We load cartons and small pressed parts onto pallets by hand in our own plants and at several customers' sites, and can no longer staff the shifts.
We ask for a design of a floor-mounted four-axis palletizing robot arm. The control cabinet is a separate purchase.

1. Payload: 8 kg including the gripper, at 1,400 mm reach from the swing axis.
2. Height: at 1,000 mm from the swing axis, the tool face must travel from 150 mm below the mounting surface to 850 mm above it.
3. Attitude: the tool face stays level within 0.5° wherever it goes. It must turn at least one full turn about the vertical. The whole arm swings through at least 300°.
4. Speed: swing 250°/s, tool turn 370°/s, any other rotary axis 195°/s.
5. Repeatability: ±0.2 mm.
6. Tool face to ISO 9409-1-40-4-M6, with air at the tool for a gripper through one 6 mm tube.
7. It stands on our existing plinths: top 400 mm square, four M16 anchors on a 290 mm square. Apart from what swings, only the cable connections may overhang, at the rear.
8. Mass: 200 kg at most, lifted into place by a shop crane.
9. If power fails, the load must not drop. After a long weekend switched off, the arm must still know its position.
10. If the control fails, swing and both arm motions must be ended mechanically.
11. Environment: indoors, 5 to 40 °C, carton dust, two shifts. No grease may reach the goods.
12. Volume: 300 a year. Works cost aim: 8,000 euros for the arm without its cabinet.

## Design

**What the pallet asks of the arm**

1. **Link lengths.** The shoulder stands 175 mm ahead of the swing axis and 408 mm up. Both links are 560 mm, and the tool axis lies 130 mm beyond the wrist. Stretched, that is 175 + 560 + 560 + 130 = 1,425 mm. At 1,000 mm out, the tool face runs from 233 mm below the mounting surface to 993 mm above it, with the forearm limited to 15° up.

2. **Worst load.** The arm is stretched level. The wrist stays level, so the payload loads the shoulder over both links only: 8 × 9.81 × 1.12 = 88 N m. With the arm's own weight I estimate 328 N m, to be tested.

**Keeping the tool level without a motor**

3. **Rods, not a fifth drive.** A driven wrist pitch would need another motor, reducer, brake and cable. Three kilograms there add 3 × 9.81 × 1.12 = 33 N m at the shoulder. A vertical column with a horizontal arm also keeps the tool level, but needs a metre of guide carrying a 1.4 m arm. Two parallelograms in series do it passively, and the cost aim settles it. A rear rod holds a bell crank level at the elbow, and an upper rod holds the wrist level from the crank.

4. **Where the linkage goes flat.** The upper rod's pins lie 155 mm ahead of and 75 mm above their pivots. Its lever is 75 mm with the forearm level, but 75 cos 15° − 155 sin 15° = 32 mm at 15° up, and zero near 26° up. So the control keeps the forearm between 15° up and 110° down, and buffers on the crank's horn meet it at 17.5° and 111.5°, and give 4.4° more.

5. **Rod size.** If the shoulder drives the forearm against that stop, the elbow brake slips at 9 × 81 = 729 N m. The rear rod's shortest lever is 75 mm, so it pulls 9.7 kN. At the Ø9.4 thread relief that is 140 MPa in C45. At the upper stop it is pushed, by 729 / 0.105 = 6.9 kN at most; the Ø14 rod buckles at 12.5 kN.

**Four drives**

6. **Swing.** A motor on the axis would block the cables. It stands beside the axis and drives a hollow cycloidal reducer through 33 and 72 teeth: 32.54 × 72/33 = 71:1. At 250°/s the motor turns at 2,958 rpm of its 3,000. Rated torque is 7.5 × 71 × 0.75 = 399 N m, peak 1,000 N m. The reducer's own bearings carry the tilting moment.

7. **Shoulder.** A 7.5 N m motor on an 81:1 cycloidal reducer gives 412 N m rated, which is the reducer's own limit, and 1,029 N m peak, against about 328 N m held. Speed is 2,633 rpm at 195°/s.

8. **Elbow.** The drive sits at the elbow. Its 11.8 kg costs 11.8 × 9.81 × 0.56 = 65 N m at the shoulder. A motor below with a push rod would save that, but needs a third linkage and a second shoulder drive. The 4 N m motor and 81:1 reducer give 167 N m rated, again the reducer's limit. Payload and wrist, about 12.9 kg, need 12.9 × 9.81 × 0.56 = 71 N m, plus the forearm's own weight.

9. **Tool turn.** A 200 W motor and a 50:1 strain wave unit give 24 N m, at 3,083 rpm of a possible 5,000.

10. **Motors in line with reducers.** The shoulder and elbow input gears have no bearing of their own. Both pilots are therefore cut in one set-up from the reducer's side, the motor's within 0.03 mm. A pressed-in seal plate between them keeps grease out of the motor.

**Weight where it costs nothing**

11. **Materials.** Base and turret turn no joint against gravity, so they are cast iron and ductile iron. Lower arm, forearm and wrist are A356 aluminium. A 4 mm steel plate under the shoulder's three M12 and twelve M8 screws spreads their load on the aluminium. The crank carries the stop load and is ductile iron.

12. **Castings at 300 a year.** A lower arm milled from solid starts as 725 × 186 × 111 mm, 40 kg of aluminium, mostly turned to chips. Die-casting tools don't pay at this volume. Sand castings do. They ask for about 1.5° of draft, 3 mm of stock on machined faces, and openings for the cores, some of which also serve as cable hatches.

**When the control fails**

13. **Brakes.** Every motor has one. The shoulder's holds 9 × 81 = 729 N m against 328 N m.

14. **Stops.** At the waist, a stall presses 1,000 / 0.2035 = 4.9 kN on a block with two Ø12 dowels: 22 MPa in shear. At the shoulder the arm's weight helps the drive on the way down, and (1,029 + 328) / 0.122 = 11.1 kN lands on a curved steel bar. The elbow has two steel pins in polyurethane tubes. The tool turn has software limits only.

**Nine lines through a turning waist**

15. Four power cables, four encoder cables and the air tube rise through a fixed sleeve of 38 mm bore. Their twist of 170° is shared over 0.67 m, 254° a metre, within the 360° of robot cable. Four lines end at the waist and shoulder motors; slit conduits carry the other five over shoulder and elbow. Split glands let the harness be drawn in with its plugs on.

16. A lithium cell keeps the encoders' turn counters alive. It sits on a board behind its own door at the rear, and a supercapacitor bridges a change of cell.

**How each family is made**

- Base, turret, post, crank, both arms, wrist: sand cast, machined, painted.
- Gears: turned, hobbed, induction hardened; bores and seats ground. The flanks are not ground, so the mesh has 0.18 mm of backlash.
- Shafts, pins, caps, rods, sleeve, seal plates, tool flange: turned; bearing journals ground.
- Stop blocks: milled from sawn steel.
- Covers and plates: laser-cut sheet. Gaskets: laser-cut foam.
- Bought: motors, reducers, bearings, seals, rod ends, buffers, glands, connectors.

**Order of assembly**

1. Fit the waist seal and stop block to the base.
2. On the bench, screw the centre gear to the reducer's sun shaft, then press on its bearing, which overhangs those screws. Slide the group into the reducer and screw that into the turret.
3. Lower the turret, screw the carrier to the deck from below, fit the sleeve.
4. Add the waist motor, post, shoulder seal plate, reducer and motor, then the lower arm.
5. Join wrist and forearm on the bench, where the shaft can be pressed. Add the elbow drive and hang the forearm on the lower arm.
6. Fit the crank's shaft, whose six screws also hold the forearm's reducer to the lower arm. Fit crank and rods; turn the upper rod until the tool face is level.
7. Draw in the harness, close glands and covers, grease.

For service, an 8 mm gauge key sets the zeros of the first three axes, and two dowel holes in the foot return the arm to its place.

**Check against the brief**

1. Payload and reach: 1,425 mm, met by geometry. Holding 8 kg there takes about 80% of the shoulder's rated torque, an estimate to be tested.
2. Height: met, −233 to +993 mm.
3. Level within 0.5°: to be tested; I estimate 0.15°. But the rod pins' places have only general tolerances yet: ±0.5 mm on one pin's 155 mm tilts the face by 0.18° with the forearm hanging. They need closer ones before release. Tool turn ±360° and swing 340°: met.
4. Speeds: met by motor speed and ratio on all four axes, the elbow's like the shoulder's at 2,633 rpm of 3,000, though the swing has only about 1% in hand.
5. Repeatability: to be tested. The backlash of the waist's gears alone allows 0.18 / 72 / 32.54 × 1,425 = 0.11 mm at full reach. Each arc minute of lost motion in the reducer adds 0.41 mm, so its maker's figure must be counted in, and a closer unit chosen if it is too much.
6. Tool face and air: met, with four M6 on a 40 mm circle, a 25 mm recess, a 6 mm pin hole and one 6 mm tube. The tube ends at a union on the wrist, so the gripper's own hose must follow the tool's turn.
7. Plinth: met but for the waist's stop. The base is 343 mm across, and the connector box overhangs, with the waist's stop on top of it, which is no cable connection. Question to the buyer: may the stop stay there, within the box's outline?
8. Mass: estimated at 165 to 176 kg, to be weighed. Three lifting eyes are fitted.
9. Power failure: brakes hold the arm, met by calculation; the gripper must keep its own grip. Position memory over a weekend: to be tested.
10. Mechanical stops: sized for a stall and a slow overrun. A full-speed run, some 450 J at the waist, destroys the buffers, which must then be renewed. A failed control can cause just that, so this need is missed: before release, swing and both arm motions need shock absorbers of longer stroke, and stops sized for their force with the drive still pushing. What room and travel they take has to be worked out, and swing, reach and height checked again with what is left. The model doesn't have them yet; it still has the buffers and stops described above. To be tested.
11. Temperature, duty, dust and grease: to be tested. The life of reducers and bearings in two shifts has still to be worked out. Lip seals and O-rings close the waist, shoulder and elbow drives. The tool drive has O-rings at its flanges. Its output turns right over the goods, and without a seal grease could pass the 0.3 mm gap round it, so the unit is ordered with a lip seal there. The seal is 3 mm high and lies inside the unit's case, which leaves the 3 mm above the tool flange free; the maker's drawing must confirm its size. The forearm's beam has open windows below, so dust can reach the cables in it; they need covers, which aren't in the model yet.
12. Volume and cost: not costed; quotes must show whether 8,000 euros is enough. Passive rods, sand castings, unground flanks and flat sheet covers serve the aim.

Trade-offs I accept: the forearm's limits mean each arm joint reaches its ends over only part of the other's range. The upper rod works at a short lever near the top. The aluminium castings depend on the foundry's T6 treatment.

design.py (build123d, millimetres) builds the pieces and their assembly, and ends with product, the parts list, where each made piece names the folder of its shop programs. Its other words: bodies: what moves as one, the first standing still; joins: how the copies of a body hold; joints: a tree, each at 0 in the pose drawn; loops: pins that close a linkage; couples: gears, screws, belts and cables; cables: drawn only; order: each copy with the way it comes from, and how far; show: about six seconds of the product at work; stands: false if it is held, hung or bolted down; mounted: what a wall, door or bench holds; yearly: how many are made in a year; spec: the ratings, loads, sizes and flows of such a product; drives: what moves each axis; tools: tool points with their payload; unit: two parts of one bought reducer or screw; tolerances: datums, sizes and fits that matter, by piece. Part 1 of 5:

FILE: design.py
"""Four-axis palletizing robot arm: 8 kg, 1,400 mm reach.

Base and turret are drawn about the waist axis, z = 0 on the floor. Each link is drawn about its own
pivot, with X along it and Z toward the side that carries the rods, from the arm's middle plane.
"""
import functools
import math
from collections import namedtuple

from build123d import *


# ---------------------------------------------------------------- axes
SHOULDER_X, SHOULDER_Z = 175, 408
LINK = 560  # lower arm, forearm and both tie rods, pivot to pivot
LEAN = 32.7  # the lower arm stands this far back; the forearm is level
TOOL_X, TOOL_DROP = 130, 98  # tool flange from the wrist pivot
REAR_PIN, FRONT_PIN = (-200, 75), (155, 75)  # the short sides of the two parallelograms

# ---------------------------------------------------------------- shop standards
DRAFT = 1.5  # of the castings
STOCK = 3  # left on them where they are machined
LEAD_IN = 0.5  # chamfer at the mouth of a seat
CUTTER_R = 10  # corner that the facing cutter leaves
SOCKET = {3: 2.5, 4: 3, 5: 4, 6: 5, 8: 6, 10: 8, 12: 10}
PITCH = {3: 0.5, 4: 0.7, 5: 0.8, 6: 1, 8: 1.25, 10: 1.5, 12: 1.75, 20: 1.5, 25: 1.5}
TAP_DRILL = {3: 2.5, 4: 3.3, 5: 4.2, 6: 5, 8: 6.8, 10: 8.5, 12: 10.2, 20: 18.5, 25: 23.5}
CLEARANCE = {3: 3.4, 4: 4.5, 5: 5.5, 6: 6.6, 8: 9, 10: 11, 12: 13.5}
HEAD = {3: 5.5, 4: 7, 5: 8.5, 6: 10, 8: 13, 10: 16, 12: 18}  # ISO 4762
DRILL_POINT = 140
SLIP, WIDE_SLIP, DRILL_SLIP = 0.02, 0.03, 0.08  # play, taken off the shaft: of an h7 pilot in its H7 seat, of a large one, and in a drilled seat
CLOSE_SLIP = 0.01  # of an h6 pilot in its close seat, where a motor must be in line with its reducer
PRESS, CUP_PRESS = 0.02, 0.03  # interference of a bearing's inner ring, and of a cup or shaft in a casting
UNDERCUT_R, UNDERCUT_DEPTH, UNDERCUT_W, UNDERCUT_RAMP = 1.2, 0.2, 2.5, 15  # DIN 509 form E, at the shoulder of a ground journal
DOWEL_D, DOWEL = 8, 10  # a diamond dowel clocks each reducer's carrier, and goes so deep into both pieces
ZERO_KEY, ZERO_DEPTH = 8, 4  # at an axis's zero a gauge key slides into two slots, one on each side of the joint
UP, DOWN, AHEAD, BACK, LEFT, RIGHT = (0, 0, 1), (0, 0, -1), (1, 0, 0), (-1, 0, 0), (0, 1, 0), (0, -1, 0)

# ---------------------------------------------------------------- bought drives
# Cycloidal reducers, measured back from the carrier's face
Reducer = namedtuple("Reducer", "length nose_d nose bearing core_d case_d case_from flange_d flange_from seat circle bolts bolt ratio")
WAIST_REDUCER = Reducer(96, 150, 22, 15, 126, 182, 12, 222, 45, 70, 204, 8, 10, 32.54)
SHOULDER_REDUCER = Reducer(76, 140, 20, 13, 112, 160, 15, 190, 24, 46, 175, 16, 8, 81)
ELBOW_REDUCER = Reducer(65, 100, 18, 11, 84, 120, 13, 145, 26, 42, 133, 16, 6, 81)
INPUT_D, INPUT_STEM_D, INPUT_STEM = 35, 20, 35  # input gear of shoulder and elbow
INPUT_SEAL_D, INPUT_SEAL_W, INPUT_PASSAGE_D = 55, 8, 42  # its lip seal
SEAL_PLATE_D, SEAL_PLATE_T, SEAL_PLATE_PRESS, SEAL_RIM, SEAL_RIM_WALL, SEAL_RIM_LAND = 114, 10, 0.07, 10, 2.5, 6  # the plate that carries that seal
# Finned servo motors of J1 to J3
MOTOR_W, MOTOR_RIB_W, MOTOR_FLANGE, MOTOR_CORNER_D = 149, 86, 12, 178
MOTOR_LONG, MOTOR_SHORT, MOTOR_CAP_D, MOTOR_CAP = 132, 112, 90, 37
MOTOR_PILOT_D, MOTOR_PILOT, MOTOR_SEAT, MOTOR_CIRCLE, MOTOR_RING = 110, 5, 6, 145, 114  # spigot, depth of its seat, screws, and the O-ring in the flange's face
POWER_SOCKET_R, POWER_SOCKET, POWER_PLUG_D, POWER_PLUG_L, PLUG_D, PLUG_L = 60, 11, 17, 42, 12, 28  # M17 and M12 plugs
SHAFT_D, SHAFT_COLLAR, SHAFT_END = 22, 6, 50
KEY_W, KEY_L, KEY_AT, KEYWAY_TO = 6, 32, 30, 13.8  # ISO 773
# Wrist motor and strain wave unit
SMALL_MOTOR_W, SMALL_MOTOR_L, SMALL_FLANGE, SMALL_PILOT_D, SMALL_CIRCLE, SMALL_SHAFT_D, SMALL_SHAFT = 60, 86, 7, 50, 70, 14, 30
WAVE_FLANGE_D, WAVE_FLANGE, WAVE_PILOT_D, WAVE_PILOT, WAVE_BODY_D, WAVE_BODY = 79, 8, 48, 12, 63, 14
WAVE_CIRCLE, WAVE_OUTPUT_D, WAVE_SPIGOT_D, WAVE_RATIO = 71, 46, 24, 50
WAVE_HEADS, WAVE_HEAD_CIRCLE, WAVE_HEAD = 16, 56, 2  # the low screw heads round the unit's output bearing
WAVE_SEAL_D, WAVE_SEAL_W = 50, 3  # the lip seal at its output, between the bearing and the case's face
SMALL_PILOT, SMALL_SEAT, SMALL_COLLAR_D, SMALL_COLLAR = 3, 4, 17, 10  # the motor's spigot, the depth of its seat, and the shaft's collar
WAVE_RING, SMALL_RING, SMALL_CORD, SMALL_GROOVE, SMALL_GROOVE_DEPTH = 54, 53, 1.5, 2.1, 1.15  # the O-rings in both flanges' faces
# Taper roller bearings 32005 and 32006, and the lands of the seals beside them
TAPER_BORE, TAPER_D, TAPER_W, SEAL_LAND_D = 25, 47, 15, 32
BIG_TAPER_BORE, BIG_TAPER_D, BIG_TAPER_W, CRANK_LAND_D = 30, 55, 17, 40
# Split cable glands, the plates and pillars that carry two of them, the conduits and their clips
BIG_GLAND, HATCH_GLAND, DUCT_GLAND, GLAND_THREAD, GLAND_H, GLAND_NUT = 40, 32, 25, 10, 24, 5
GLAND_PLATE_SIZE, GLAND_PLATE_T, GLAND_OFFSET, PILLAR_REACH, PILLAR_SPAN, PILLAR_AF = (64, 72), 4, 12, 40, 48, 10
Clip = namedtuple("Clip", "d w reach screw")
WRIST_CLIP, CONDUIT_CLIP, CLIP_TAB = Clip(13, 12, 14, 4), Clip(25, 20, 25, 8), 1.6
CLIP_SPACER = 6  # it lifts the wrist's cables over the cap's screws
SHOULDER_HEADING, ELBOW_HEADING, WRIST_HEADING = 110, 30, -35  # of the cables in their clips, over level ahead
CONDUIT_D, CONDUIT_SOCKET, CONDUIT_CATCH, SLEEVE_BUSH_BORE, SLEEVE_BUSH_LIP = CONDUIT_CLIP.d, 20, 0.4, 34, 5
# The harness's loop under the deck, from the sleeve down: for each bend, how far its plane is turned from the last one's, and its angle
BASE_LOOP_R, BASE_LOOP_TOP = 73, 123
BASE_LOOP_BENDS = [(-13, 35), (-69, 45), (-41, 78), (-15, 134), (193, 89)]
BONDED_SEAL, EARTH_LUG_T, EARTH_LUG_L, TOOTHED_T = 1, 1, 18, 0.7  # sealing washers, earth lugs and the toothed washers that bite through the paint

# ---------------------------------------------------------------- base
FOOT, FOOT_TOP, FOOT_PAD, FOOT_RELIEF = 340, 18, 80, 4
FOOT_CORNER, FOOT_STEP = 88, 4  # between its corners the foot's sides stand back
ANCHOR_SQUARE, ANCHOR_D = 290, 18  # for M16 anchors
FOOT_DOWELS = [(112, -150), (-112, 150)]  # they put the robot back in its place
DRUM_D, DRUM_TOP, DRUM_WALL = 343, 229, 9  # 1 degree of draft
BOX_BACK, BOX_W, BOX_BOTTOM, BOX_TOP, BOX_WALL = -272, 180, 11, 196, 9
BOX_OPENING = 142
FLOOR_COVER_D, FLOOR_COVER_CIRCLE, FLOOR_COVER_SEAT, FLOOR_DRAIN = 324, 312, 6, (130, 0)
DECK, DECK_UNDER = 125, 105  # seats of the waist carrier and of its screws
WAIST_CIRCLE, WAIST_DOWEL, WAIST_ZERO = 110, 20, 75  # the carrier's screws; angles of its dowel and of the zero slots
WAIST_SEAL_D, WAIST_SEAL_W, WAIST_SEAL_Z, COLLAR_D, COLLAR_BORE = 215, 16, 140, 236, 197  # the lip seal round the reducer's case, and its collar on the deck
WAIST_GREASE_Z = 133  # grease goes in under the reducer and comes out over the gears
STOP_BLOCK_X, STOP_BLOCK_L, STOP_BLOCK_W, STOP_BLOCK_H, STOP_SCREW_Y = -230, 54, 72, 25, 23
STOP_HORN_L, STOP_HORN_W, STOP_HORN_H, STOP_CORNER = 37, 20, 49, 2
STOP_DOWELS, STOP_DOWEL_D, STOP_DOWEL, STOP_SINK = (11, 43), 12, 12, 13  # they take the shear of a crash
STOP_SEAT = BOX_TOP + 2
BUFFER_D, WAIST_BUFFER_L, SHOULDER_BUFFER_L, BUFFER_STUD = 20, 10, 7, 7
WAIST_BUFFER = (26.5, 39)  # along and up the stop block
PLATE_T, PLATE_SCREW_SQUARE = 3, 160
GASKET_FREE, GASKET_T, SPACER_D = 1.5, 1, 10  # the foam is squeezed down to the washers in its holes
PLATE_Z = (BOX_BOTTOM + BOX_TOP) / 2
POWER_INLET, SIGNAL_INLET, AIR_INLET, EARTH_STUDS = (-30, -42), (22, -42), (56, -54), [(-58, -10), (58, -10)]  # on the plate
BASE_GLAND, BASE_PILLAR, BASE_EARTH_X = (0, -40), 80, -54
POWER_THREAD, SIGNAL_THREAD, AIR_THREAD = 40, 25, 14
BOARD_PLUG, CELL_PEGS = (0, -18), [(-23.25, 16), (23.25, 4)]  # the pegs of a Keystone 2460 AA holder
BOARD_W, BOARD_H, BOARD_T, BOARD_HOLES, STANDOFF = 90, 50, 1.6, (80, 40), 10
DOOR_AT, DOOR_SIZE, DOOR_SCREWS, DOOR_WINDOW, CLINCH_HOLE = (0, 41), (128, 66), (112, 46), (94, 54, 3), 6.4  # the battery's door, which carries the board
SLEEVE_D, SLEEVE_BORE, SLEEVE_FLANGE_D, SLEEVE_FLANGE, SLEEVE_CIRCLE, SLEEVE_TOP = 45, 38, 74, 6, 62, 303
SLEEVE_SEAT = 114  # its flange is sunk into the deck, which gives the harness height to bend

# ---------------------------------------------------------------- turret
DISC_D, DISC_UNDER, DISC_TOP, SKIRT_BOTTOM, SKIRT_WALL = 354, 256, 267, 231, 10
CASE_SEAT = DECK + WAIST_REDUCER.seat
CASE_BOSS_D, GEAR_ROOM_D, GEAR_ROOM_TOP = 232, 160, 259
MODULE, PINION_TEETH, WHEEL_TEETH = 2, 33, 72
# Of the mesh's 0.18, the centre distance may take 0.06, and run-out and growth in hardening 0.05
BACKLASH = 0.09  # of each gear; hobbed and hardened flanks in place of ground ones
GEAR_Z, GEAR_FACE, GEAR_HUB_D, GEAR_BORE, GEAR_CIRCLE, SUN_PILOT_D = 234, 20, 55, 48, 76, 60
GEAR_BEARING_D, GEAR_BEARING_W, GEAR_SHOULDER_D = 72, 9, 59  # 61811
GEAR_FLOAT, SPRING_BORE, SPRING_T = 2.5, 65, 0.6  # its outer ring floats under a wave spring
WAIST_MOTOR_R, WAIST_MOTOR_ANGLE, WAIST_MOTOR_Z = MODULE * (PINION_TEETH + WHEEL_TEETH) / 2, 106, 283
PINION_ROOM_D, PINION_ROOM_FLOOR, LOBE_D = 80, 222, 172
WELL_D, WELL_WALL, WELL_TOP = 190, 11, 321
DUCT_BACK, DUCT_W, DUCT_WALL, DUCT_COVER_L, DUCT_PORT = -206, 100, 16, 102, (-172, 296)
DUCT_FLOOR, DUCT_DRAIN = 270, (-181, 22)
WELL_PILLAR = 35
HOUSING_D, HOUSING_HALF = 211, 45  # the shoulder's drum
POST_SEAT, POST_SCREWS = 274, (74, 24)
EYE_SEAT, EYES = 275, [(-102, -126), (68, -143), (78, 137)]  # the third puts the centre of mass between the slings
RIM_PAD_W, RIM_PAD_R = 80, 184  # the rim stands out under the rear eye
STOP_R, STOP_ANGLE = 122, 32  # the shoulder's buffers, about the lower arm's axis
STOP_LUG_ANGLES = (-37.5, 167.5)  # the milled faces that they meet on the drum, from level ahead: 2 degrees past each end of J2's range
STOP_LUG_Z, STOP_LUG_CUTTER = (14, 44.5), 12
SHOULDER_ZERO, EAR_R, EAR_ANGLE = 157.5, 114, 145  # the drum's zero slot, and the ear for the conduit's clip
TONGUE_X, TONGUE_W, TONGUE_BOTTOM = 213, 22, 229  # the waist's stop

# ---------------------------------------------------------------- post, rods and pins
POST_Z, POST_FOOT, POST_FOOT_T, POST_BOSS_D = 120, (98, 44), 13, 40
POST_STUB = (-5, 30)  # place and height; it stands a little back and low, so that the arm's stop lands first
PIN_BOSS_D, PIN_SPIGOT_D, PIN_SPIGOT, PIN_FLANGE_D, PIN_FLANGE, PIN_CIRCLE, PIN_REACH, PIN_D = 42, 16, 15, 38, 11, 28, 38, 12
PIN_NECK_D, PIN_SCREW, PIN_CAP_T = 19, 5, 3
ROD_D, ROD_THREAD, ROD_THREAD_L, ROD_INSET, ROD_FLATS = 14, 12, 34, 32, (42, 62, 11)  # flats: from, to, across
EYE_D, EYE_W, EYE_BALL_D, EYE_BALL_W, EYE_SHANK = 32, 12, 22, 16, 50  # rod end, ISO 12240-4 K 12

# ---------------------------------------------------------------- lower arm
HUB_R, HEAD_R, ARM_BOSS_Z, ARM_BACK, ARM_EDGE_R, ARM_WALL = 93, 72, 50, 86, 12, 8
ARM_WAISTS = [(190, 71, 500), (420, 66, 600)]  # place, half width, radius
ARM_CROWN = [(-100, 101, 0), (125, 154, 150), (470, 137, 200), (640, 112, 0)]  # the outer face: X, Z, radius
HUB_POCKET, HEAD_POCKET = (70, 110, 19), (53, 475, 17)  # radius, and place and half width of the narrow end
PANEL = [(165, 34), (445, 30)]
ARM_STUDS = [(148, 50), (458, 43)]
HUB_CARRIER_Z, HUB_FLOOR, HEAD_CARRIER_Z, HEAD_FLOOR = 62, 84, 60, 76
HUB_PLATE_D, HUB_PLATE_T, DRAIN_CLEAR = 138, 4, 13  # a steel plate spreads the hub screws' load on the aluminium; holes round the drain screws
HUB_BIG_CIRCLE, HUB_SMALL_CIRCLE, HUB_SPREAD, HEAD_CIRCLE = 84, 120, 14.5, 68
BLOCK_W, BLOCK_H, BLOCK_BUFFER_Z = 26, 62, 48  # the shoulder's stop is one curved bar with a buffer at each end
BLOCK_SCREW_ANGLES, BLOCK_DOWEL_ANGLE, BLOCK_DOWEL_D, BLOCK_DOWEL = (16, 22.5), 28, 10, 12  # the dowels take the shear of a crash
BLOCK_SEAT = ARM_BACK - 2
ARM_HATCHES = [(215, 0), (395, 0)]
HATCH, HATCH_SCREWS, HATCH_OPENING, COVER_T = (72, 48), (60, 36), (46, 42), 2
ELBOW_LUG_ANGLES, LUG_RADII, LUG_END = (-172, -159), (78, 100), 43  # faces of the lug that the elbow's buffers meet

# ---------------------------------------------------------------- bell crank and its shaft
CRANK_IN, CRANK_OUT, CRANK_HUB_D, CRANK_HUB_IN, CRANK_HUB_OUT = 146, 165, 70, 100, 181
CRANK_RECESSES = [[(-143, 74, 3), (-143, 64, 3), (-90, 45, 150), (-42, 17, 3), (-5, 68, 3)], [(9, 67, 3), (44, 23, 3), (76, 48, 100), (113, 65, 3), (113, 74, 3)]]
CRANK_BEARINGS, CRANK_SEAL_W = (109, 155), 7  # the 32006 inside, with the seal in the same bore, and the 32005 outside
CRANK_RIB = 132  # under the crank's front arm
# The horn that stops the forearm's pitch ends in a blade with a buffer on each face. Stop, crank, shaft, pins and rear rod bear the 729 N m at which J3's brake slips
HORN_ANGLE, HORN_SPAN, BLADE_T, BLADE_L = 47, 25, 15, 25
PITCH_BUFFER_R, PITCH_BUFFER_Z, PITCH_BUFFER_L = 88, 54, 12  # it gives 5 mm and the pin's sleeve 2: 4.4 degrees in all
STUB_FLANGE_D, STUB_FLANGE, NUT_D, NUT_T = 100, 12, 38, 7
CRANK_CAP_D, CRANK_CAP_CIRCLE, CAP_T = 60, 54, 5

# ---------------------------------------------------------------- forearm
ROOT_D, ROOT_NEAR, TIP_D, TIP_HALF, FOREARM_WALL = 166, 40, 68, 28, 6
# X, bottom, top, near face, far face
FOREARM_ROWS = [(20, -74, 77, 27, -41), (70, -54, 77, 27, -41), (120, -35, 75, 27, -37), (175, -24, 73, 27, -31), (235, -18, 70, 27, -27), (300, -17, 65, 27, -27),
                (365, -19, 58, 27, -27), (430, -23, 50, 27, -27), (495, -29, 42, 27, -27), (560, -32, 32, 27, -27)]
SWOOSH = [(116, -12, 5), (215, 15, 300), (350, 17, 1), (235, 44, 300), (120, 48, 10)]
FOREARM_HATCHES, FOREARM_HATCH_Z = [(275, 25), (385, 19)], -29
FOREARM_WINDOWS, FOREARM_WINDOW = (240, 355, 470), (76, 24)  # in the underside
ELBOW_PILLAR_AT, ELBOW_PILLAR_Z, ELBOW_PILLAR, ELBOW_PILLAR_AF = (98, 30), -42, 160, 13  # it carries the conduit's clip behind the motor
FOREARM_PAD = (438, 55)
FOREARM_FOOT = (175, -28)  # stump of a clamping lug
ELBOW_BUFFER_R, ELBOW_BUFFER_D, ELBOW_BUFFER_L, BUFFER_STRETCH = 90, 24, 24, 0.3
ELBOW_BUFFER_ANGLES = (9, 179)
STOP_PIN_D, STOP_PIN_DEPTH, STOP_PIN_SINK = 16, 25, 11  # the steel pin in each buffer

# ---------------------------------------------------------------- wrist
CHEEK_OUT, CHEEK_IN, CHEEK_BOSS_D, CHEEK_BOSS_IN, CHEEK_BOSS_OUT = 50, 41, 76, 30, 57
WRIST_BOTTOM, WRIST_FLOOR, WRIST_RIM, WRIST_MOTOR_Y, TOWER_IN = -64, -42, -24, -22, 20
PEDESTAL_W, PEDESTAL_R = 66, 8  # the wrist motor's whole flange and its O-ring bear on it
TOWER_PAD, TOWER_PAD_FROM, TOWER_PAD_FULL = 5, -20, 10  # the near cheek thickens toward the rod pin
BAY_FRONT = 166  # the wall ahead of the motor is solid from here, and carries the rod's pull
WRIST_FRONT = [(-67, 187), (-24, 193), (100, 180)]  # height, and how far the front stands ahead there
WRIST_WINDOW = [(56, -4, 8), (104, 13, 60), (154, 62, 7), (141, -28, 9), (100, -28, 50)]
WRIST_PLUGS = [(38, -26), (31, -38)]
WRIST_SADDLE = (52, 104, 70)  # centre and radius of the hollow in the near cheek's top edge
BEAD_ENDS, BEAD_W, BEAD_H, BEAD_INSET = [(10, 29), (137, 82)], 12, 4, 1.5  # the bead along that edge, from the cap to the rod pin
WRIST_PIN_Z = CRANK_IN - 2 * PIN_REACH
WRIST_CAP_D, WRIST_CAP_CIRCLE, WRIST_BEARING = 70, 60, 39
WRIST_SEAL_Z, WRIST_SEAL_W, WRIST_LIP_D, WRIST_SHAFT_D = 32.5, 6, 40, 28
SHIM = 1  # under each wrist cap, picked in steps of 0.05 to take out the bearings' play
TOOL_D, TOOL_T, TOOL_CIRCLE, TOOL_RECESS_D, TOOL_SCREW_CIRCLE = 50, 17, 40, 25, 36  # ISO 9409-1-40-4-M6
TOOL_DOWEL_D, TOOL_DOWEL, TOOL_DOWEL_ANGLE = 4, 6, 21  # it clocks the flange on the reducer
WRIST_ZERO = 48  # at J4's zero, a gauge on the flange's recess and pin hole finds a hole so far ahead in the wrist's bottom


# ================================================================ sketches and features
def polar(r, angle, about=(0, 0)):
    return about[0] + r * math.cos(math.radians(angle)), about[1] + r * math.sin(math.radians(angle))


def ring(d, count, start=0, about=(0, 0)):
    """Points evenly spaced on a circle."""
    return [polar(d / 2, start + 360 * k / count, about) for k in range(count)]


def corners(w, h, about=(0, 0)):
    return [(about[0] + i * w / 2, about[1] + j * h / 2) for i, j in ((-1, -1), (1, -1), (1, 1), (-1, 1))]


def level(points, z):
    return [(x, y, z) for x, y in points]


def flat(z):
    return Plane.XY.offset(z)


def belt(circles, plane=Plane.XY):
    """The outline that runs anticlockwise round circles (x, y, r); a negative radius is a hollow."""
    ways = [math.degrees(math.atan2(b[1] - a[1], b[0] - a[0]) - math.asin((b[2] - a[2]) / math.dist(a[:2], b[:2]))) for a, b in zip(circles, circles[1:] + circles[:1])]
    with BuildSketch(plane) as sketch:
        with BuildLine():
            for k, (x, y, r) in enumerate(circles):
                come, go, after = ways[k - 1], ways[k], circles[(k + 1) % len(circles)]
                turn = (go - come) % 360 if r > 0 else -((come - go) % 360)
                if r:
                    ThreePointArc(*(polar(r, come + turn * f - 90, (x, y)) for f in (0, 0.5, 1)))
                Line(polar(r, go - 90, (x, y)), polar(after[2], go - 90, after[:2]))
        make_face()
    return sketch.sketch


def rounded(points, plane=Plane.XY, grow=0):
    """An anticlockwise polygon of corners (x, y) or (x, y, radius), grown by so much all round."""
    circles = []
    for before, here, after in zip(points[-1:] + points[:-1], points, points[1:] + points[:1]):
        come, go = (math.atan2(b[1] - a[1], b[0] - a[0]) for a, b in ((before, here), (here, after)))
        turn = (go - come + math.pi) % math.tau - math.pi
        r = math.copysign(here[2], turn) if len(here) > 2 else 0
        circles.append((*polar(r / math.cos(turn / 2), math.degrees(come + turn / 2) + 90, here), r + grow))
    return belt(circles, plane)


def discs(d, points=((0, 0),), plane=Plane.XY):
    with BuildSketch(plane) as sketch:
        with Locations(*points):
            Circle(d / 2)
    return sketch.sketch


def slabs(w, h, r, points=((0, 0),), plane=Plane.XY):
    with BuildSketch(plane) as sketch:
        with Locations(*points):
            RectangleRounded(w, h, r) if r else Rectangle(w, h)
    return sketch.sketch


def sector(radii, angles, r, plane=Plane.XY):
    """A piece of a ring between two radii and two angles, with corners of radius r."""
    with BuildSketch(plane) as sketch:
        with BuildLine():
            for radius in radii:
                CenterArc((0, 0), radius, angles[0], angles[1] - angles[0])
            for angle in angles:
                Line(*(polar(radius, angle) for radius in radii))
        make_face()
        fillet(sketch.vertices(), r)
    return sketch.sketch


def hexagon(across, plane=Plane.XY):
    with BuildSketch(plane) as sketch:
        RegularPolygon(across / 2, 6, major_radius=False)
    return sketch.sketch


def spin(profile, plane=Plane.XY, mode=Mode.ADD):
    """Revolves an anticlockwise profile of (r, z) or (r, z, radius) about the plane's normal."""
    revolve(rounded(profile, Plane(plane.origin, plane.x_dir, -plane.y_dir)), Axis(plane.origin, plane.z_dir), mode=mode)


def tube(bore, d, z0, z1):
    return [(bore / 2, z0), (d / 2, z0), (d / 2, z1), (bore / 2, z1)]


def boss(d, at, z0, z1, edge=0):
    """A drafted round boss, d across at z0, whose end at z1 is rounded."""
    r = d / 2 - abs(z1 - z0) * math.tan(math.radians(DRAFT))
    spin([(0, 0), (d / 2, 0), (r, abs(z1 - z0), edge), (0, abs(z1 - z0))], Plane((*at, z0), AHEAD, UP if z1 > z0 else DOWN))


def recess(points, face, depth, flare):
    """A shallow cast pocket in a face: points are its floor, and its flanks flare out to the face."""
    loft([rounded(points, face.offset(-depth)), rounded(points, face.offset(1), flare * (depth + 1) / depth)], ruled=True, mode=Mode.SUBTRACT)


def blend(piece, r, where=lambda middle: True):
    """Fillets the edges that the last feature made."""
    fillet([edge for edge in piece.edges(Select.NEW) if where(edge.center())], r)


def facing(at, way):
    """The plane of a machined feature: its normal points at the tool."""
    return Plane(at, LEFT if way[0] else AHEAD, way)


# Machined features. at: on the face where the tool enters; way: the side that it comes from.
Pad = namedtuple("Pad", "name at way size rise hole", defaults=(STOCK + 1, 0))  # a faced round (d) or oblong (w, h)
Seat = namedtuple("Seat", "name at way d depth cored fit rise lead", defaults=((0, 0), False, 0, LEAD_IN))  # cored: diameter and depth as cast or roughed; fit: True for H7, or a closer class
Mouth = namedtuple("Mouth", "name at way d lead", defaults=(LEAD_IN,))  # the chamfer of a seat that is bored from its other end
Flank = namedtuple("Flank", "name ends way outward depth cutter")  # an upright face, by the ends of its top edge, milled with the side of a cutter
Holes = namedtuple("Holes", "name at way d depth kind", defaults=("drill",))  # drill, tap, tap through, ream, ream through, blind, sink
Slot = namedtuple("Slot", "name at way outward length")  # for the gauge key: from the centre of its round end out through a rim
CLOSE_BORED, CLOSE_MILLED = "H6", "JS7"  # seats that line a motor up with its reducer. Those over 100 are circle-milled, to 0.02 each way


def fit_class(seat):
    return seat.fit if isinstance(seat.fit, str) else "H7"


def hole_steps(holes):
    """Drill diameter, and the depth of the drill's full diameter."""
    if holes.kind == "tap":
        return TAP_DRILL[holes.d], holes.depth + math.ceil(2.5 * PITCH[holes.d])
    if holes.kind == "ream":
        return holes.d - 0.2, holes.depth + 1
    return {"tap through": TAP_DRILL.get(holes.d), "ream through": holes.d - 0.2}.get(holes.kind, holes.d), holes.depth


def machine(*features):
    """Cuts faces, seats and holes into the piece that is being built."""
    for f in features:
        if isinstance(f, Pad):
            plane = facing(f.at, f.way)
            area = slabs(*f.size, CUTTER_R, plane=plane) if isinstance(f.size, tuple) else discs(f.size, plane=plane)
            extrude(area, f.rise, dir=f.way, mode=Mode.SUBTRACT)
        elif isinstance(f, Seat):
            r = f.d / 2
            mouth = [(r, -f.lead), (r + f.lead, 0), (r + f.lead, f.rise + 0.2)] if f.fit and f.lead else [(r, f.rise + 0.2)]
            spin([(0, -f.depth), (r, -f.depth), *mouth, (0, f.rise + 0.2)], facing(f.at, f.way), Mode.SUBTRACT)
        elif isinstance(f, Mouth):
            spin([(0, -f.lead - 1), (f.d / 2 - 1, -f.lead - 1), (f.d / 2 + f.lead, 0), (0, 0)], facing(f.at, f.way), Mode.SUBTRACT)
        elif isinstance(f, Flank):
            start, end = (Vector(p) + Vector(f.outward) * f.cutter / 2 for p in f.ends)
            path = belt([(0, 0, f.cutter / 2), ((end - start).length, 0, f.cutter / 2)], Plane(start, end - start, f.way).offset(-f.depth))
            extrude(path, f.depth + 1, dir=f.way, mode=Mode.SUBTRACT)
        elif isinstance(f, Slot):
            plane = Plane(f.at, f.outward, f.way).offset(-ZERO_DEPTH)
            extrude(belt([(0, 0, ZERO_KEY / 2), (f.length, 0, ZERO_KEY / 2)], plane), ZERO_DEPTH + 1, dir=f.way, mode=Mode.SUBTRACT)
        else:
            drill, deep = hole_steps(f)
            end = [(0, -f.depth), (f.d / 2, -f.depth)]
            if f.kind in ("tap", "ream", "blind"):
                point = drill / 2 / math.tan(math.radians(DRILL_POINT / 2))
                end = [(0, -deep - point), (drill / 2, -deep)] + ([(drill / 2, -f.depth), end[1]] if f.kind != "blind" else [])
            with BuildPart(mode=Mode.PRIVATE) as tool:
                spin([*end, (f.d / 2, 0), (0, 0)])
            add([facing(p, f.way).location * tool.part for p in f.at], mode=Mode.SUBTRACT)


def zero_slot(plane, angle, r0, r1, way):
    """A slot that runs out from r0 to r1, in a plane about a joint's axis."""
    at, out = (plane.from_local_coords((*polar(r, angle), 0)) for r in (r0, r1))
    return Slot("zero slot", tuple(at), way, tuple((out - at).normalized()), r1 - r0)


def stop_face(name, plane, radii, aside, side, way, depth, cutter):
    """A face along a plane's X, so far aside from it, that looks toward its side 1 or -1."""
    ends = [tuple(plane.from_local_coords((r, side * aside, 0))) for r in radii]
    return Flank(name, ends, way, tuple(plane.y_dir * side), depth, cutter)


WAIST_MOTOR = polar(WAIST_MOTOR_R, WAIST_MOTOR_ANGLE)


# ================================================================ base
DRUM_TAPER = math.tan(math.radians(1))
DRUM_TOP_R = DRUM_D / 2 - (DRUM_TOP - BOX_BOTTOM) * DRUM_TAPER
PLATE_SCREWS = corners(PLATE_SCREW_SQUARE, PLATE_SCREW_SQUARE) + ring(PLATE_SCREW_SQUARE, 4)
FLOOR_SCREWS = ring(FLOOR_COVER_CIRCLE, 8, 22.5)
STOP_BLOCK_MID = STOP_BLOCK_X + STOP_BLOCK_L / 2
COLLAR_TOP, BOX_ROOF = WAIST_SEAL_Z + WAIST_SEAL_W, BOX_TOP - 26
WAIST_INLET = (0, DRUM_D / 2 - (WAIST_GREASE_Z - 5 - BOX_BOTTOM) * DRUM_TAPER, WAIST_GREASE_Z)
BASE_UNDERSIDE = [
    *(Pad("foot pad", (*p, 0), DOWN, (FOOT_PAD + 12, FOOT_PAD + 12)) for p in corners(FOOT - FOOT_PAD, FOOT - FOOT_PAD)),
    Holes("foot dowels", level(FOOT_DOWELS, 0), DOWN, 10, 11, "ream"),
    Pad("screw face", (0, 0, DECK_UNDER), DOWN, 146),
    Seat("cover recess", (0, 0, FOOT_RELIEF), DOWN, FLOOR_COVER_D + 2, FLOOR_COVER_SEAT - FOOT_RELIEF, (296, 30), rise=FOOT_RELIEF),
    Holes("cover screws", level(FLOOR_SCREWS, FLOOR_COVER_SEAT), DOWN, 5, 9, "tap"),
    Holes("anchor holes", level(corners(ANCHOR_SQUARE, ANCHOR_SQUARE), 0), DOWN, ANCHOR_D, FOOT_TOP + 1),
    Seat("sleeve recess", (0, 0, DECK_UNDER), DOWN, SLEEVE_FLANGE_D + 2, SLEEVE_SEAT - DECK_UNDER, (38, 30)),
    Holes("earth screw", [(BASE_EARTH_X, 0, DECK_UNDER)], DOWN, 5, 12, "tap"),
]
BASE_TOP = [
    Pad("deck", (0, 0, DECK + 5), UP, 178),
    Seat("carrier pilot", (0, 0, DECK + 5), UP, WAIST_REDUCER.nose_d, 5, fit=True),
    Seat("sleeve bore", (0, 0, DECK), UP, SLEEVE_D + 1, DECK - SLEEVE_SEAT + 1, (38, 30), True),
    Holes("sleeve screws", level(ring(SLEEVE_CIRCLE, 4, 45), DECK), UP, 5, DECK - SLEEVE_SEAT, "tap through"),
    Holes("carrier screws", level(ring(WAIST_CIRCLE, 9), DECK), UP, CLEARANCE[10], DECK - DECK_UNDER),
    Holes("carrier dowel", [(*polar(WAIST_CIRCLE / 2, WAIST_DOWEL), DECK)], UP, DOWEL_D, DOWEL, "ream"),
    Pad("collar", (0, 0, COLLAR_TOP), UP, COLLAR_D + 4, hole=COLLAR_BORE),
    Seat("seal seat", (0, 0, COLLAR_TOP), UP, WAIST_SEAL_D, WAIST_SEAL_W, (COLLAR_BORE, WAIST_SEAL_W), True),
    zero_slot(flat(DRUM_TOP), WAIST_ZERO, 152, 170, UP),
    Pad("stop seat", (STOP_BLOCK_MID - 3, 0, STOP_SEAT), UP, (STOP_BLOCK_L + 12, STOP_BLOCK_W + 16)),
    Holes("stop screws", [(STOP_BLOCK_MID, y, STOP_SEAT) for y in (-STOP_SCREW_Y, STOP_SCREW_Y)], UP, 12, STOP_SEAT - BOX_ROOF + 1, "tap through"),
    Holes("stop dowels", [(STOP_BLOCK_X + x, 0, STOP_SEAT) for x in STOP_DOWELS], UP, STOP_DOWEL_D, STOP_DOWEL, "ream"),
]
BASE_GREASE = [Holes("grease port", [WAIST_INLET], LEFT, 8, 10, "tap"), Holes("grease way", [WAIST_INLET], LEFT, TAP_DRILL[8], WAIST_INLET[1] - COLLAR_BORE / 2 + 4)]
BASE_BACK = [
    Pad("plate face", (BOX_BACK, 0, PLATE_Z), BACK, (BOX_W + 12, BOX_TOP - BOX_BOTTOM + 12), STOCK + 2),
    Holes("plate screws", [(BOX_BACK, y, PLATE_Z + z) for y, z in PLATE_SCREWS], BACK, 5, 10, "tap"),
]


@functools.cache
def base_skin():
    with BuildPart() as base:
        inner, collar, bore = DRUM_TOP_R - DRUM_WALL, COLLAR_D / 2, COLLAR_BORE / 2
        spin([(0, BOX_BOTTOM), (DRUM_D / 2, BOX_BOTTOM), (DRUM_TOP_R, DRUM_TOP, 2), (inner, DRUM_TOP, 2), (inner - 3, DECK + 2, 8),
              (collar + 1, DECK + 2, 3), (collar, COLLAR_TOP + STOCK, 2), (bore + 1, COLLAR_TOP + STOCK, 2), (bore, DECK + 2, 3), (85, DECK + 2, 3), (83, DECK + 5 + STOCK, 2), (0, DECK + 5 + STOCK)])
        extrude(slabs(20, inner - collar + 8, 0, [(0, (inner + collar) / 2)], flat(DECK)), 18, taper=5)  # the grease way's rib
        with BuildSketch(flat(BOX_BOTTOM)) as foot:
            RectangleRounded(FOOT, FOOT, 6)
            with PolarLocations(FOOT / 2, 4):
                Rectangle(2 * FOOT_STEP, FOOT - 2 * FOOT_CORNER, mode=Mode.SUBTRACT)
        extrude(amount=FOOT_TOP - BOX_BOTTOM, taper=DRAFT)
        blend(base, 2, lambda p: p.Z > FOOT_TOP - 0.1)
        extrude(mirror(foot.sketch, flat(BOX_BOTTOM), mode=Mode.PRIVATE), BOX_BOTTOM - FOOT_RELIEF, taper=DRAFT)
        boss(DRUM_D, (0, 0), BOX_BOTTOM, FOOT_RELIEF)
        for p in corners(FOOT - FOOT_PAD - 2, FOOT - FOOT_PAD - 2):
            extrude(slabs(FOOT_PAD, FOOT_PAD, 6, plane=facing((*p, FOOT_RELIEF), DOWN)), FOOT_RELIEF + STOCK, taper=DRAFT)
        with BuildPart() as box:
            length = -BOX_BACK + STOCK + 2 - 128
            extrude(slabs(length, BOX_W + 4, 7, [(-128 - length / 2, 0)], flat(BOX_BOTTOM)), BOX_TOP - BOX_BOTTOM, taper=1)
            fillet(box.faces().sort_by(Axis.Z)[-1].edges(), 2)
            spin(tube(0, 2 * inner + 6, DECK, DRUM_TOP), mode=Mode.SUBTRACT)
        extrude(slabs(STOP_BLOCK_L + 2, STOP_BLOCK_W + 6, 5, [(STOP_BLOCK_MID - 2, 0)], flat(BOX_TOP - 1)), STOP_SEAT + STOCK - BOX_TOP + 1, taper=5)
    return base.part


@functools.cache
def base_room():
    # The cable room under the deck and in the box
    with BuildPart() as room:
        r, under = DRUM_D / 2 - DRUM_WALL - 1, DECK_UNDER - STOCK
        spin([(0, -20), (r - 14, -20), (r - 13, FOOT_TOP - 2, 3), (r, FOOT_TOP + 8, 6), (r - 1.5, DECK - 12, 8), (80, DECK - 12, 5), (68, under, 3), (19, under), (18, DECK + 30), (0, DECK + 30)])
        with BuildPart() as box:
            extrude(slabs(BOX_W - 2 * BOX_WALL, BOX_TOP - BOX_BOTTOM - 2 * BOX_WALL, 8, plane=facing((BOX_BACK + 16, 0, PLATE_Z), AHEAD)), 110)
            spin(tube(0, DRUM_D + 1, 0, DRUM_TOP), mode=Mode.SUBTRACT)
            extrude(slabs(2 * STOP_BLOCK_L, BOX_W, 0, [(STOP_BLOCK_X + STOP_BLOCK_L - 4, 0)], flat(BOX_TOP)), BOX_ROOF - BOX_TOP, mode=Mode.SUBTRACT)  # a thick roof under the stop
        extrude(slabs(BOX_OPENING, BOX_OPENING, 12, plane=facing((BOX_BACK - 25, 0, PLATE_Z), AHEAD)), 45)
        extrude(slabs(120, 66, 12, plane=facing((-190, 0, 66), AHEAD)), 60)
    return room.part


def make_base():
    with BuildPart() as base:
        add(base_skin())
        add(base_room(), mode=Mode.SUBTRACT)
        machine(*BASE_UNDERSIDE, *BASE_TOP, *BASE_BACK, *BASE_GREASE)
    return base.part


# ================================================================ turret
SHOULDER = Plane((SHOULDER_X, 0, SHOULDER_Z), AHEAD, RIGHT)
POST_X = SHOULDER_X + REAR_PIN[0]
POST_HOLES = corners(*POST_SCREWS, (POST_X, -POST_Z))
POST_DOWELS = [(POST_X + i * POST_SCREWS[0] / 2, -POST_Z) for i in (-1, 1)]
DUCT_SCREWS = [(DUCT_BACK + 9, y) for y in (-42, 0, 42)] + [(DUCT_BACK + DUCT_COVER_L - 9, y) for y in (-42, 42)]
WAIST_OUTLET = (-52, -40)  # of the grease
SHOULDER_EAR = polar(EAR_R, EAR_ANGLE)
PILLAR_HOLES = [(side * PILLAR_SPAN / 2, GLAND_OFFSET - PILLAR_REACH) for side in (-1, 1)]  # in a gland plate
WELL_PILLARS = [(x, y - GLAND_OFFSET) for x, y in PILLAR_HOLES]
SHOULDER_PORT = (SHOULDER_X - 10, 17, SHOULDER_Z + HOUSING_D / 2 - 2)
SHOULDER_SEAT, SHOULDER_FLOOR, SHOULDER_CORE_D = HUB_CARRIER_Z - SHOULDER_REDUCER.seat, -22, MOTOR_PILOT_D - 2 * STOCK
WAIST_CASE_BOLTS = ring(WAIST_REDUCER.circle, WAIST_REDUCER.bolts, WAIST_MOTOR_ANGLE + 22.5)


def case_bolts(r):
    return ring(r.circle, r.bolts, 180 / r.bolts)


def on(plane, points, z):
    return [tuple(plane.from_local_coords((*p, z))) for p in points]


def motor_bore(plane, way, floor, hole):
    """The seal plate's seat, and on through it the motor's pilot. Both are cut from the reducer's side, in the set-up of the reducer's pilot, from a hole in the floor of its room."""
    step = MOTOR_SEAT - HOUSING_HALF
    return [Seat("seal plate's seat", on(plane, [(0, 0)], floor)[0], way, SEAL_PLATE_D, floor - step, (hole, HOUSING_HALF), True),
            Seat("motor pilot", on(plane, [(0, 0)], step)[0], way, MOTOR_PILOT_D, MOTOR_SEAT + 0.5, (hole, HOUSING_HALF), CLOSE_MILLED, lead=0)]


def motor_face(plane, way, hole):
    """Face and screws of a motor on the far side of a joint's housing. Facing opens the pilot, from the hole outward."""
    centre = on(plane, [(0, 0)], -HOUSING_HALF)[0]
    return [Pad("motor face", centre, way, 186, hole=hole), Mouth("motor pilot's mouth", centre, way, MOTOR_PILOT_D),
            Holes("motor screws", on(plane, ring(MOTOR_CIRCLE, 4, 45), -HOUSING_HALF), way, 8, 15, "tap")]


def lug_plane(angle, z):
    """Its X runs out along a stop lug's face."""
    return SHOULDER.offset(z).rotated((0, -angle, 0))


TURRET_UNDERSIDE = [
    Pad("case face", (0, 0, CASE_SEAT), DOWN, CASE_BOSS_D + 4, hole=170),
    Seat("case pilot", (0, 0, CASE_SEAT), DOWN, WAIST_REDUCER.case_d, 29, (174, 25), True),
    Seat("bearing face", (0, 0, GEAR_ROOM_TOP - STOCK - 1), DOWN, 96, STOCK + 1),
    Seat("bearing seat", (0, 0, GEAR_ROOM_TOP), DOWN, GEAR_BEARING_D, GEAR_BEARING_W + GEAR_FLOAT, (48, 12), True),
    zero_slot(flat(SKIRT_BOTTOM), WAIST_ZERO, 160, 179, DOWN),
    Holes("case screws", level(WAIST_CASE_BOLTS, CASE_SEAT), DOWN, 10, 18, "tap"),
]
TURRET_TOP = [
    Pad("motor face", (*WAIST_MOTOR, WAIST_MOTOR_Z), UP, MOTOR_CORNER_D + 2, hole=66),
    Seat("motor pilot", (*WAIST_MOTOR, WAIST_MOTOR_Z), UP, MOTOR_PILOT_D, MOTOR_SEAT, fit=True),
    Seat("seal seat", (0, 0, WAIST_MOTOR_Z + STOCK), UP, 62, 7 + STOCK, (48, 10), True, lead=1.5),
    Seat("sleeve passage", (0, 0, WAIST_MOTOR_Z - 7), UP, 56, 7, (48, 10)),
    Holes("duct drain", [(*DUCT_DRAIN, DUCT_FLOOR + 1)], UP, 6, DUCT_FLOOR - DISC_UNDER + 1),
    Holes("spot faces", level([WAIST_OUTLET, *WELL_PILLARS], WAIST_MOTOR_Z + STOCK), UP, 16, STOCK, "sink"),
    Holes("pillars", level(WELL_PILLARS, WAIST_MOTOR_Z), UP, 6, 12, "tap"),
    Holes("motor screws", level(ring(MOTOR_CIRCLE, 4, 45, WAIST_MOTOR), WAIST_MOTOR_Z), UP, 8, 15, "tap"),
    Holes("grease port", [(*WAIST_OUTLET, WAIST_MOTOR_Z)], UP, 8, 12, "tap"),
    Holes("grease way", [(*WAIST_OUTLET, WAIST_MOTOR_Z)], UP, 5, 30),
    Pad("cover face", (DUCT_BACK + DUCT_COVER_L / 2 - 2, 0, WELL_TOP), UP, (DUCT_COVER_L + 14, DUCT_W + 14)),
    Holes("cover screws", level(DUCT_SCREWS, WELL_TOP), UP, 5, 10, "tap"),
    *(Pad("post pad", (*p, POST_SEAT), UP, (38, 48)) for p in POST_DOWELS),
    Holes("post screws", level(POST_HOLES, POST_SEAT), UP, 8, 20, "tap"),
    Holes("post dowels", level(POST_DOWELS, POST_SEAT), UP, 6, 11, "ream"),
    *(Pad("eye pad", (*p, EYE_SEAT), UP, 36) for p in EYES),
    Holes("eye bolts", level(EYES, EYE_SEAT), UP, 10, 20, "tap"),
    Holes("nipple face", [(*SHOULDER_PORT[:2], SHOULDER_PORT[2] + 3)], UP, 16, 3, "sink"),
    Holes("shoulder grease port", [SHOULDER_PORT], UP, 8, 10, "tap"),
    Holes("shoulder grease way", [SHOULDER_PORT], UP, 5, 34),
]
TURRET_NEAR = [
    Seat("case recess", on(SHOULDER, [(0, 0)], HOUSING_HALF)[0], RIGHT, 196, HOUSING_HALF - SHOULDER_SEAT, (189, 26), rise=1),
    Seat("case pilot", on(SHOULDER, [(0, 0)], SHOULDER_SEAT)[0], RIGHT, SHOULDER_REDUCER.case_d, 31, (153, 31), CLOSE_MILLED),
    *motor_bore(SHOULDER, RIGHT, SHOULDER_FLOOR, SHOULDER_CORE_D),
    *(stop_face("stop lug", lug_plane(angle, STOP_LUG_Z[1]), (STOP_R - BUFFER_D / 2, STOP_R + BUFFER_D), 0, side, RIGHT, STOP_LUG_Z[1] - STOP_LUG_Z[0] + 1, STOP_LUG_CUTTER)
      for angle, side in zip(STOP_LUG_ANGLES, (1, -1))),
    Holes("case screws", on(SHOULDER, case_bolts(SHOULDER_REDUCER), SHOULDER_SEAT), RIGHT, 8, 15, "tap"),
    zero_slot(SHOULDER.offset(HOUSING_HALF), SHOULDER_ZERO, 93, 107, RIGHT),
    Holes("port face", [(DUCT_PORT[0], -DUCT_W / 2 - 1, DUCT_PORT[1])], RIGHT, 30, 3, "sink"),
    Holes("spare port", [(DUCT_PORT[0], -DUCT_W / 2 + 2, DUCT_PORT[1])], RIGHT, 20, DUCT_WALL, "tap through"),
]
DUCT_OUTLET = (DUCT_PORT[0] + 12, DUCT_W / 2 - 2, DUCT_PORT[1])

TURRET_FAR = [
    *motor_face(SHOULDER, LEFT, SHOULDER_CORE_D),
    Pad("ear face", on(SHOULDER, [SHOULDER_EAR], -HOUSING_HALF)[0], LEFT, 30),
    Holes("clip screw", on(SHOULDER, [SHOULDER_EAR], -HOUSING_HALF), LEFT, CONDUIT_CLIP.screw, 16, "tap"),
    Holes("outlet face", [(DUCT_OUTLET[0], DUCT_OUTLET[1] + 3, DUCT_OUTLET[2])], LEFT, 36, 3, "sink"),
    Holes("cable outlet", [DUCT_OUTLET], LEFT, DUCT_GLAND, DUCT_WALL, "tap through"),
]


@functools.cache
def turret_skin():
    with BuildPart() as turret:
        r, boss_r = DISC_D / 2, CASE_BOSS_D / 2
        spin([(0, CASE_SEAT - STOCK), (boss_r - 1, CASE_SEAT - STOCK, 2), (boss_r + 1, DISC_UNDER - 1, 8), (r - SKIRT_WALL - 1, DISC_UNDER - 1, 6), (r - SKIRT_WALL + 1, SKIRT_BOTTOM, 2),
              (r - 0.6, SKIRT_BOTTOM, 1), (r, DISC_UNDER), (r - 0.25, DISC_TOP, 3), (WELL_D / 2, DISC_TOP, 2), (WELL_D / 2 - 1.5, WELL_TOP + STOCK, 2), (0, WELL_TOP + STOCK)])
        # cable duct behind the well
        extrude(slabs(-DUCT_BACK - 60, DUCT_W, 5, [(DUCT_BACK / 2 - 30, 0)], flat(DISC_UNDER)), WELL_TOP + STOCK - DISC_UNDER, taper=1)
        spin([(0, WAIST_MOTOR_Z + STOCK), (MOTOR_CORNER_D / 2 + 2, WAIST_MOTOR_Z + STOCK, 1), (MOTOR_CORNER_D / 2 + 4, WELL_TOP + 9), (0, WELL_TOP + 9)], Plane((*WAIST_MOTOR, 0)), Mode.SUBTRACT)
        floor, well_r = WAIST_MOTOR_Z + STOCK, WELL_D / 2 - WELL_WALL
        spin([(0, floor), (well_r - 2, floor, 4), (well_r, WELL_TOP + 9), (0, WELL_TOP + 9)], mode=Mode.SUBTRACT)
        extrude(slabs(-DUCT_BACK - DUCT_WALL - 50, DUCT_W - 2 * DUCT_WALL, 8, plane=facing(((DUCT_BACK + DUCT_WALL - 50) / 2, 0, WELL_TOP + 9), DOWN)), WELL_TOP + 9 - floor, taper=2, mode=Mode.SUBTRACT)
        extrude(slabs(-DUCT_BACK - DUCT_WALL - 100, DUCT_W - 2 * DUCT_WALL - 3, 7, plane=facing(((DUCT_BACK + DUCT_WALL - 97) / 2, 0, floor), DOWN)), floor - DUCT_FLOOR, taper=2, mode=Mode.SUBTRACT)
        boss(13, polar(88.5, -38), WELL_TOP - 20, WELL_TOP + 13, 2)
        # seat of the waist motor, with the pinion's pocket under it
        boss(LOBE_D, WAIST_MOTOR, DISC_UNDER, floor)
        boss(PINION_ROOM_D + 22, WAIST_MOTOR, DISC_UNDER, PINION_ROOM_FLOOR - 9, 8)
        for p in POST_DOWELS:
            extrude(slabs(28, 42, 5, [p], flat(DISC_TOP - 1)), POST_SEAT + STOCK - DISC_TOP + 1, taper=3)
            extrude(slabs(28, 48, 8, plane=facing((*p, DISC_UNDER), DOWN)), 12, taper=3)
        for p in EYES:
            root = math.copysign(max(WELL_D ** 2 / 4 - (abs(p[0]) + 12) ** 2, DUCT_W ** 2 / 4) ** 0.5 - 4, p[1])
            extrude(slabs(22, abs(p[1] - root), 2, [(p[0], (p[1] + root) / 2)], flat(DISC_TOP - 1)), EYE_SEAT - DISC_TOP, taper=5)
            boss(28, p, DISC_TOP - 3, EYE_SEAT + STOCK, 2)
            boss(26, p, DISC_UNDER, DISC_UNDER - 12, 3)
        extrude(slabs(24, RIM_PAD_W, 5, [(RIM_PAD_R - 12, 0)], Plane((0, 0, DISC_UNDER), (*EYES[0], 0), UP)), DISC_TOP - DISC_UNDER + 1, taper=3)
        # the waist's stop: a pad and a tongue
        for way, pad, tongue in ((UP, 9, 10), (DOWN, 22, DISC_UNDER - TONGUE_BOTTOM)):
            extrude(slabs(20, 86, 6, plane=facing((175, 0, DISC_UNDER), way)), pad, taper=DRAFT)
            extrude(slabs(40, TONGUE_W, 3, plane=facing((TONGUE_X - 20, 0, DISC_UNDER), way)), tongue, taper=DRAFT)
        # shoulder drum on its web, with a flared front wall
        spin([(0, -HOUSING_HALF - STOCK), (89, -HOUSING_HALF - STOCK), (91, -HOUSING_HALF + 1), (HOUSING_D / 2, -HOUSING_HALF + 1, 5), (HOUSING_D / 2, HOUSING_HALF, 3), (0, HOUSING_HALF)], SHOULDER)
        extrude(belt([(*SHOULDER_EAR, 11), (*polar(EAR_R - 20, EAR_ANGLE), 15)], SHOULDER.offset(-HOUSING_HALF - STOCK)), 28)
        web = [(80, DISC_UNDER + 2), (168, DISC_UNDER + 2), (234, 322), (200, 390), (84, 390), (84, WELL_TOP - 4), (80, WELL_TOP - 8)]
        extrude(rounded(web, Plane.XZ), HOUSING_HALF - 4, both=True)
        loft([slabs(w, h, 7, [(x, 0)], flat(z)) for x, w, h, z in ((160, 24, 156, DISC_UNDER), (184, 28, 146, 270), (208, 24, 112, 294), (234, 24, 86, 326))])
        blend(turret, 4, lambda p: abs(abs(p.Y) - HOUSING_HALF + 4) < 0.1 and p.X < 205 and p.Z > DISC_TOP)
        # the web is cored out from the motor's side
        hollow = [(104, DISC_TOP + 8, 6), (162, DISC_TOP + 8, 6), (182, 298, 4), (135, 304, 90), (104, 326, 4)]
        extrude(rounded(hollow, Plane.XZ.offset(HOUSING_HALF - 18)), 2 * HOUSING_HALF, dir=LEFT, mode=Mode.SUBTRACT)
        for angle, side in zip(STOP_LUG_ANGLES, (-1, 1)):
            lug = [(100, -side * STOCK), (STOP_R + 12, -side * STOCK, 2), (STOP_R + 10, side * 14, 4), (96, side * 36)]
            extrude(rounded(lug[::side], lug_plane(angle, STOP_LUG_Z[0])), STOP_LUG_Z[1] - STOP_LUG_Z[0], dir=RIGHT)
    return turret.part


@functools.cache
def waist_room():
    # Room of the waist gears
    with BuildPart() as room:
        r, top = GEAR_ROOM_D / 2, GEAR_ROOM_TOP
        spin([(0, CASE_SEAT - 25), (87, CASE_SEAT - 25), (87.5, CASE_SEAT + 25), (r, CASE_SEAT + 25), (r, top, 4), (47, top), (44, top - STOCK), (25, top - STOCK), (24, WAIST_MOTOR_Z + 22), (0, WAIST_MOTOR_Z + 22)])
        spin([(0, PINION_ROOM_FLOOR), (PINION_ROOM_D / 2, PINION_ROOM_FLOOR, 4), (PINION_ROOM_D / 2, WAIST_MOTOR_Z + STOCK), (PINION_ROOM_D / 2 - 1, WAIST_MOTOR_Z + 22), (0, WAIST_MOTOR_Z + 22)], Plane((*WAIST_MOTOR, 0)))
    return room.part


@functools.cache
def shoulder_room():
    # Room of the shoulder reducer
    with BuildPart() as room:
        spin([(0, -70), (SHOULDER_CORE_D / 2, -70), (SHOULDER_CORE_D / 2, SHOULDER_FLOOR), (75, SHOULDER_FLOOR, 4), (76.5, SHOULDER_SEAT + STOCK), (94.5, SHOULDER_SEAT + STOCK), (94.5, 70), (0, 70)], SHOULDER)
    return room.part


def make_turret():
    with BuildPart() as turret:
        add(turret_skin())
        add([waist_room(), shoulder_room()], mode=Mode.SUBTRACT)
        machine(*TURRET_UNDERSIDE, *TURRET_TOP, *TURRET_NEAR, *TURRET_FAR)
    return turret.part


# ================================================================ post
POST_H = SHOULDER_Z + REAR_PIN[1] - POST_SEAT
POST_FACE = CRANK_OUT - POST_Z


def pin_seat(at, z, through=0):
    """Bore and screws of a rod pin whose flange sits at z."""
    return [Holes("pin bore", [(*at, z)], UP, PIN_SPIGOT_D, through or PIN_SPIGOT + 2, "ream through" if through else "ream"),
            Holes("pin screws", level(ring(PIN_CIRCLE, 4, 45, at), z), UP, PIN_SCREW, through or 11, "tap through" if through else "tap")]


POST_FOOT_CUTS = [
    Pad("foot", (0, 0, 0), RIGHT, (POST_FOOT[0] + 12, POST_FOOT[1] + 12), STOCK + 2),
    Holes("screw holes", [(x, 0, z) for x, z in corners(*POST_SCREWS)], RIGHT, CLEARANCE[8], POST_FOOT_T + 1),
    Holes("dowel holes", [(x - POST_X, 0, 0) for x, _ in POST_DOWELS], RIGHT, 6, POST_FOOT_T + 1, "ream through"),
]
POST_HEAD_CUTS = [
    Pad("pin face", (0, POST_H, POST_FACE), UP, POST_BOSS_D + 6), *pin_seat((0, POST_H), POST_FACE),
    Holes("plate holes", [(0, y, POST_FOOT[1] / 2 + 1) for y in (10, 23)], UP, 3.3, 9, "blind"),
]


@functools.cache
def post_skin():
    """Drawn lying: Y up the post, Z along the pin."""
    with BuildPart() as post:
        def section(y, half, near, far):
            lean = 0.03
            return rounded([(-half + near * lean, -near, 4), (half - near * lean, -near, 4), (half, 0), (half - far * lean, far, 4), (-half + far * lean, far, 4), (-half, 0)], facing((0, y, 0), LEFT))
        loft([section(POST_FOOT_T - 2, 24, 18, 20), section(POST_H, 19, 17, 14)])
        recess([(-11, POST_FOOT_T - 4, 3), (11, POST_FOOT_T - 4, 3), (7, POST_H - 88, 4), (-7, POST_H - 88, 4)], flat(18), 3, 3)
        extrude(belt([(0, 23, 8.5), (-4.5, 8, 4), (4.5, 8, 4)], flat(12)), POST_FOOT[1] / 2 - 11.5, taper=5)
        for way in (UP, DOWN):
            extrude(slabs(POST_FOOT[0], POST_FOOT_T + STOCK + 0.5, 2, plane=facing((0, (POST_FOOT_T - STOCK + 0.5) / 2, 0), way)), POST_FOOT[1] / 2, taper=1)
        boss(POST_BOSS_D + 1, (0, POST_H), 0, POST_FACE + STOCK)
        blend(post, 3)
        boss(POST_BOSS_D + 1, (0, POST_H), 0, -16, 3)
        spin([(0, 0), (6.5, 0), (6, POST_STUB[1], 2), (0, POST_STUB[1])], facing((POST_STUB[0], POST_H, 0), LEFT))
    return post.part


POST_SPOTS = [Holes("screw faces", [(x, POST_FOOT_T + 1, z) for x, z in corners(*POST_SCREWS)], LEFT, 16, 1, "sink")]


def make_post():
    with BuildPart() as post:
        add(post_skin())
        machine(*POST_FOOT_CUTS, *POST_HEAD_CUTS, *POST_SPOTS)
    return post.part


# ================================================================ lower arm
ELBOW = (LINK, 0)
HUB_BIG = ring(HUB_BIG_CIRCLE, 3, 60)
HUB_SMALL = [p for k in (-1.5, -0.5, 0.5, 1.5) for p in ring(HUB_SMALL_CIRCLE, 3, 60 + k * HUB_SPREAD)]
HUB_DRAIN, HEAD_DRAIN = polar(HUB_BIG_CIRCLE / 2, -120), polar(38, 150)  # about their joints' axes
HUB_DOWEL, HEAD_DOWEL = (50, 0), polar(36, 30)
BLOCK_RADII = (STOP_R - BLOCK_W / 2, STOP_R + BLOCK_W / 2)
BLOCK_SCREWS, BLOCK_DOWELS = ([polar(STOP_R, side * a) for side in (-1, 1) for a in angles] for angles in (BLOCK_SCREW_ANGLES, [BLOCK_DOWEL_ANGLE]))
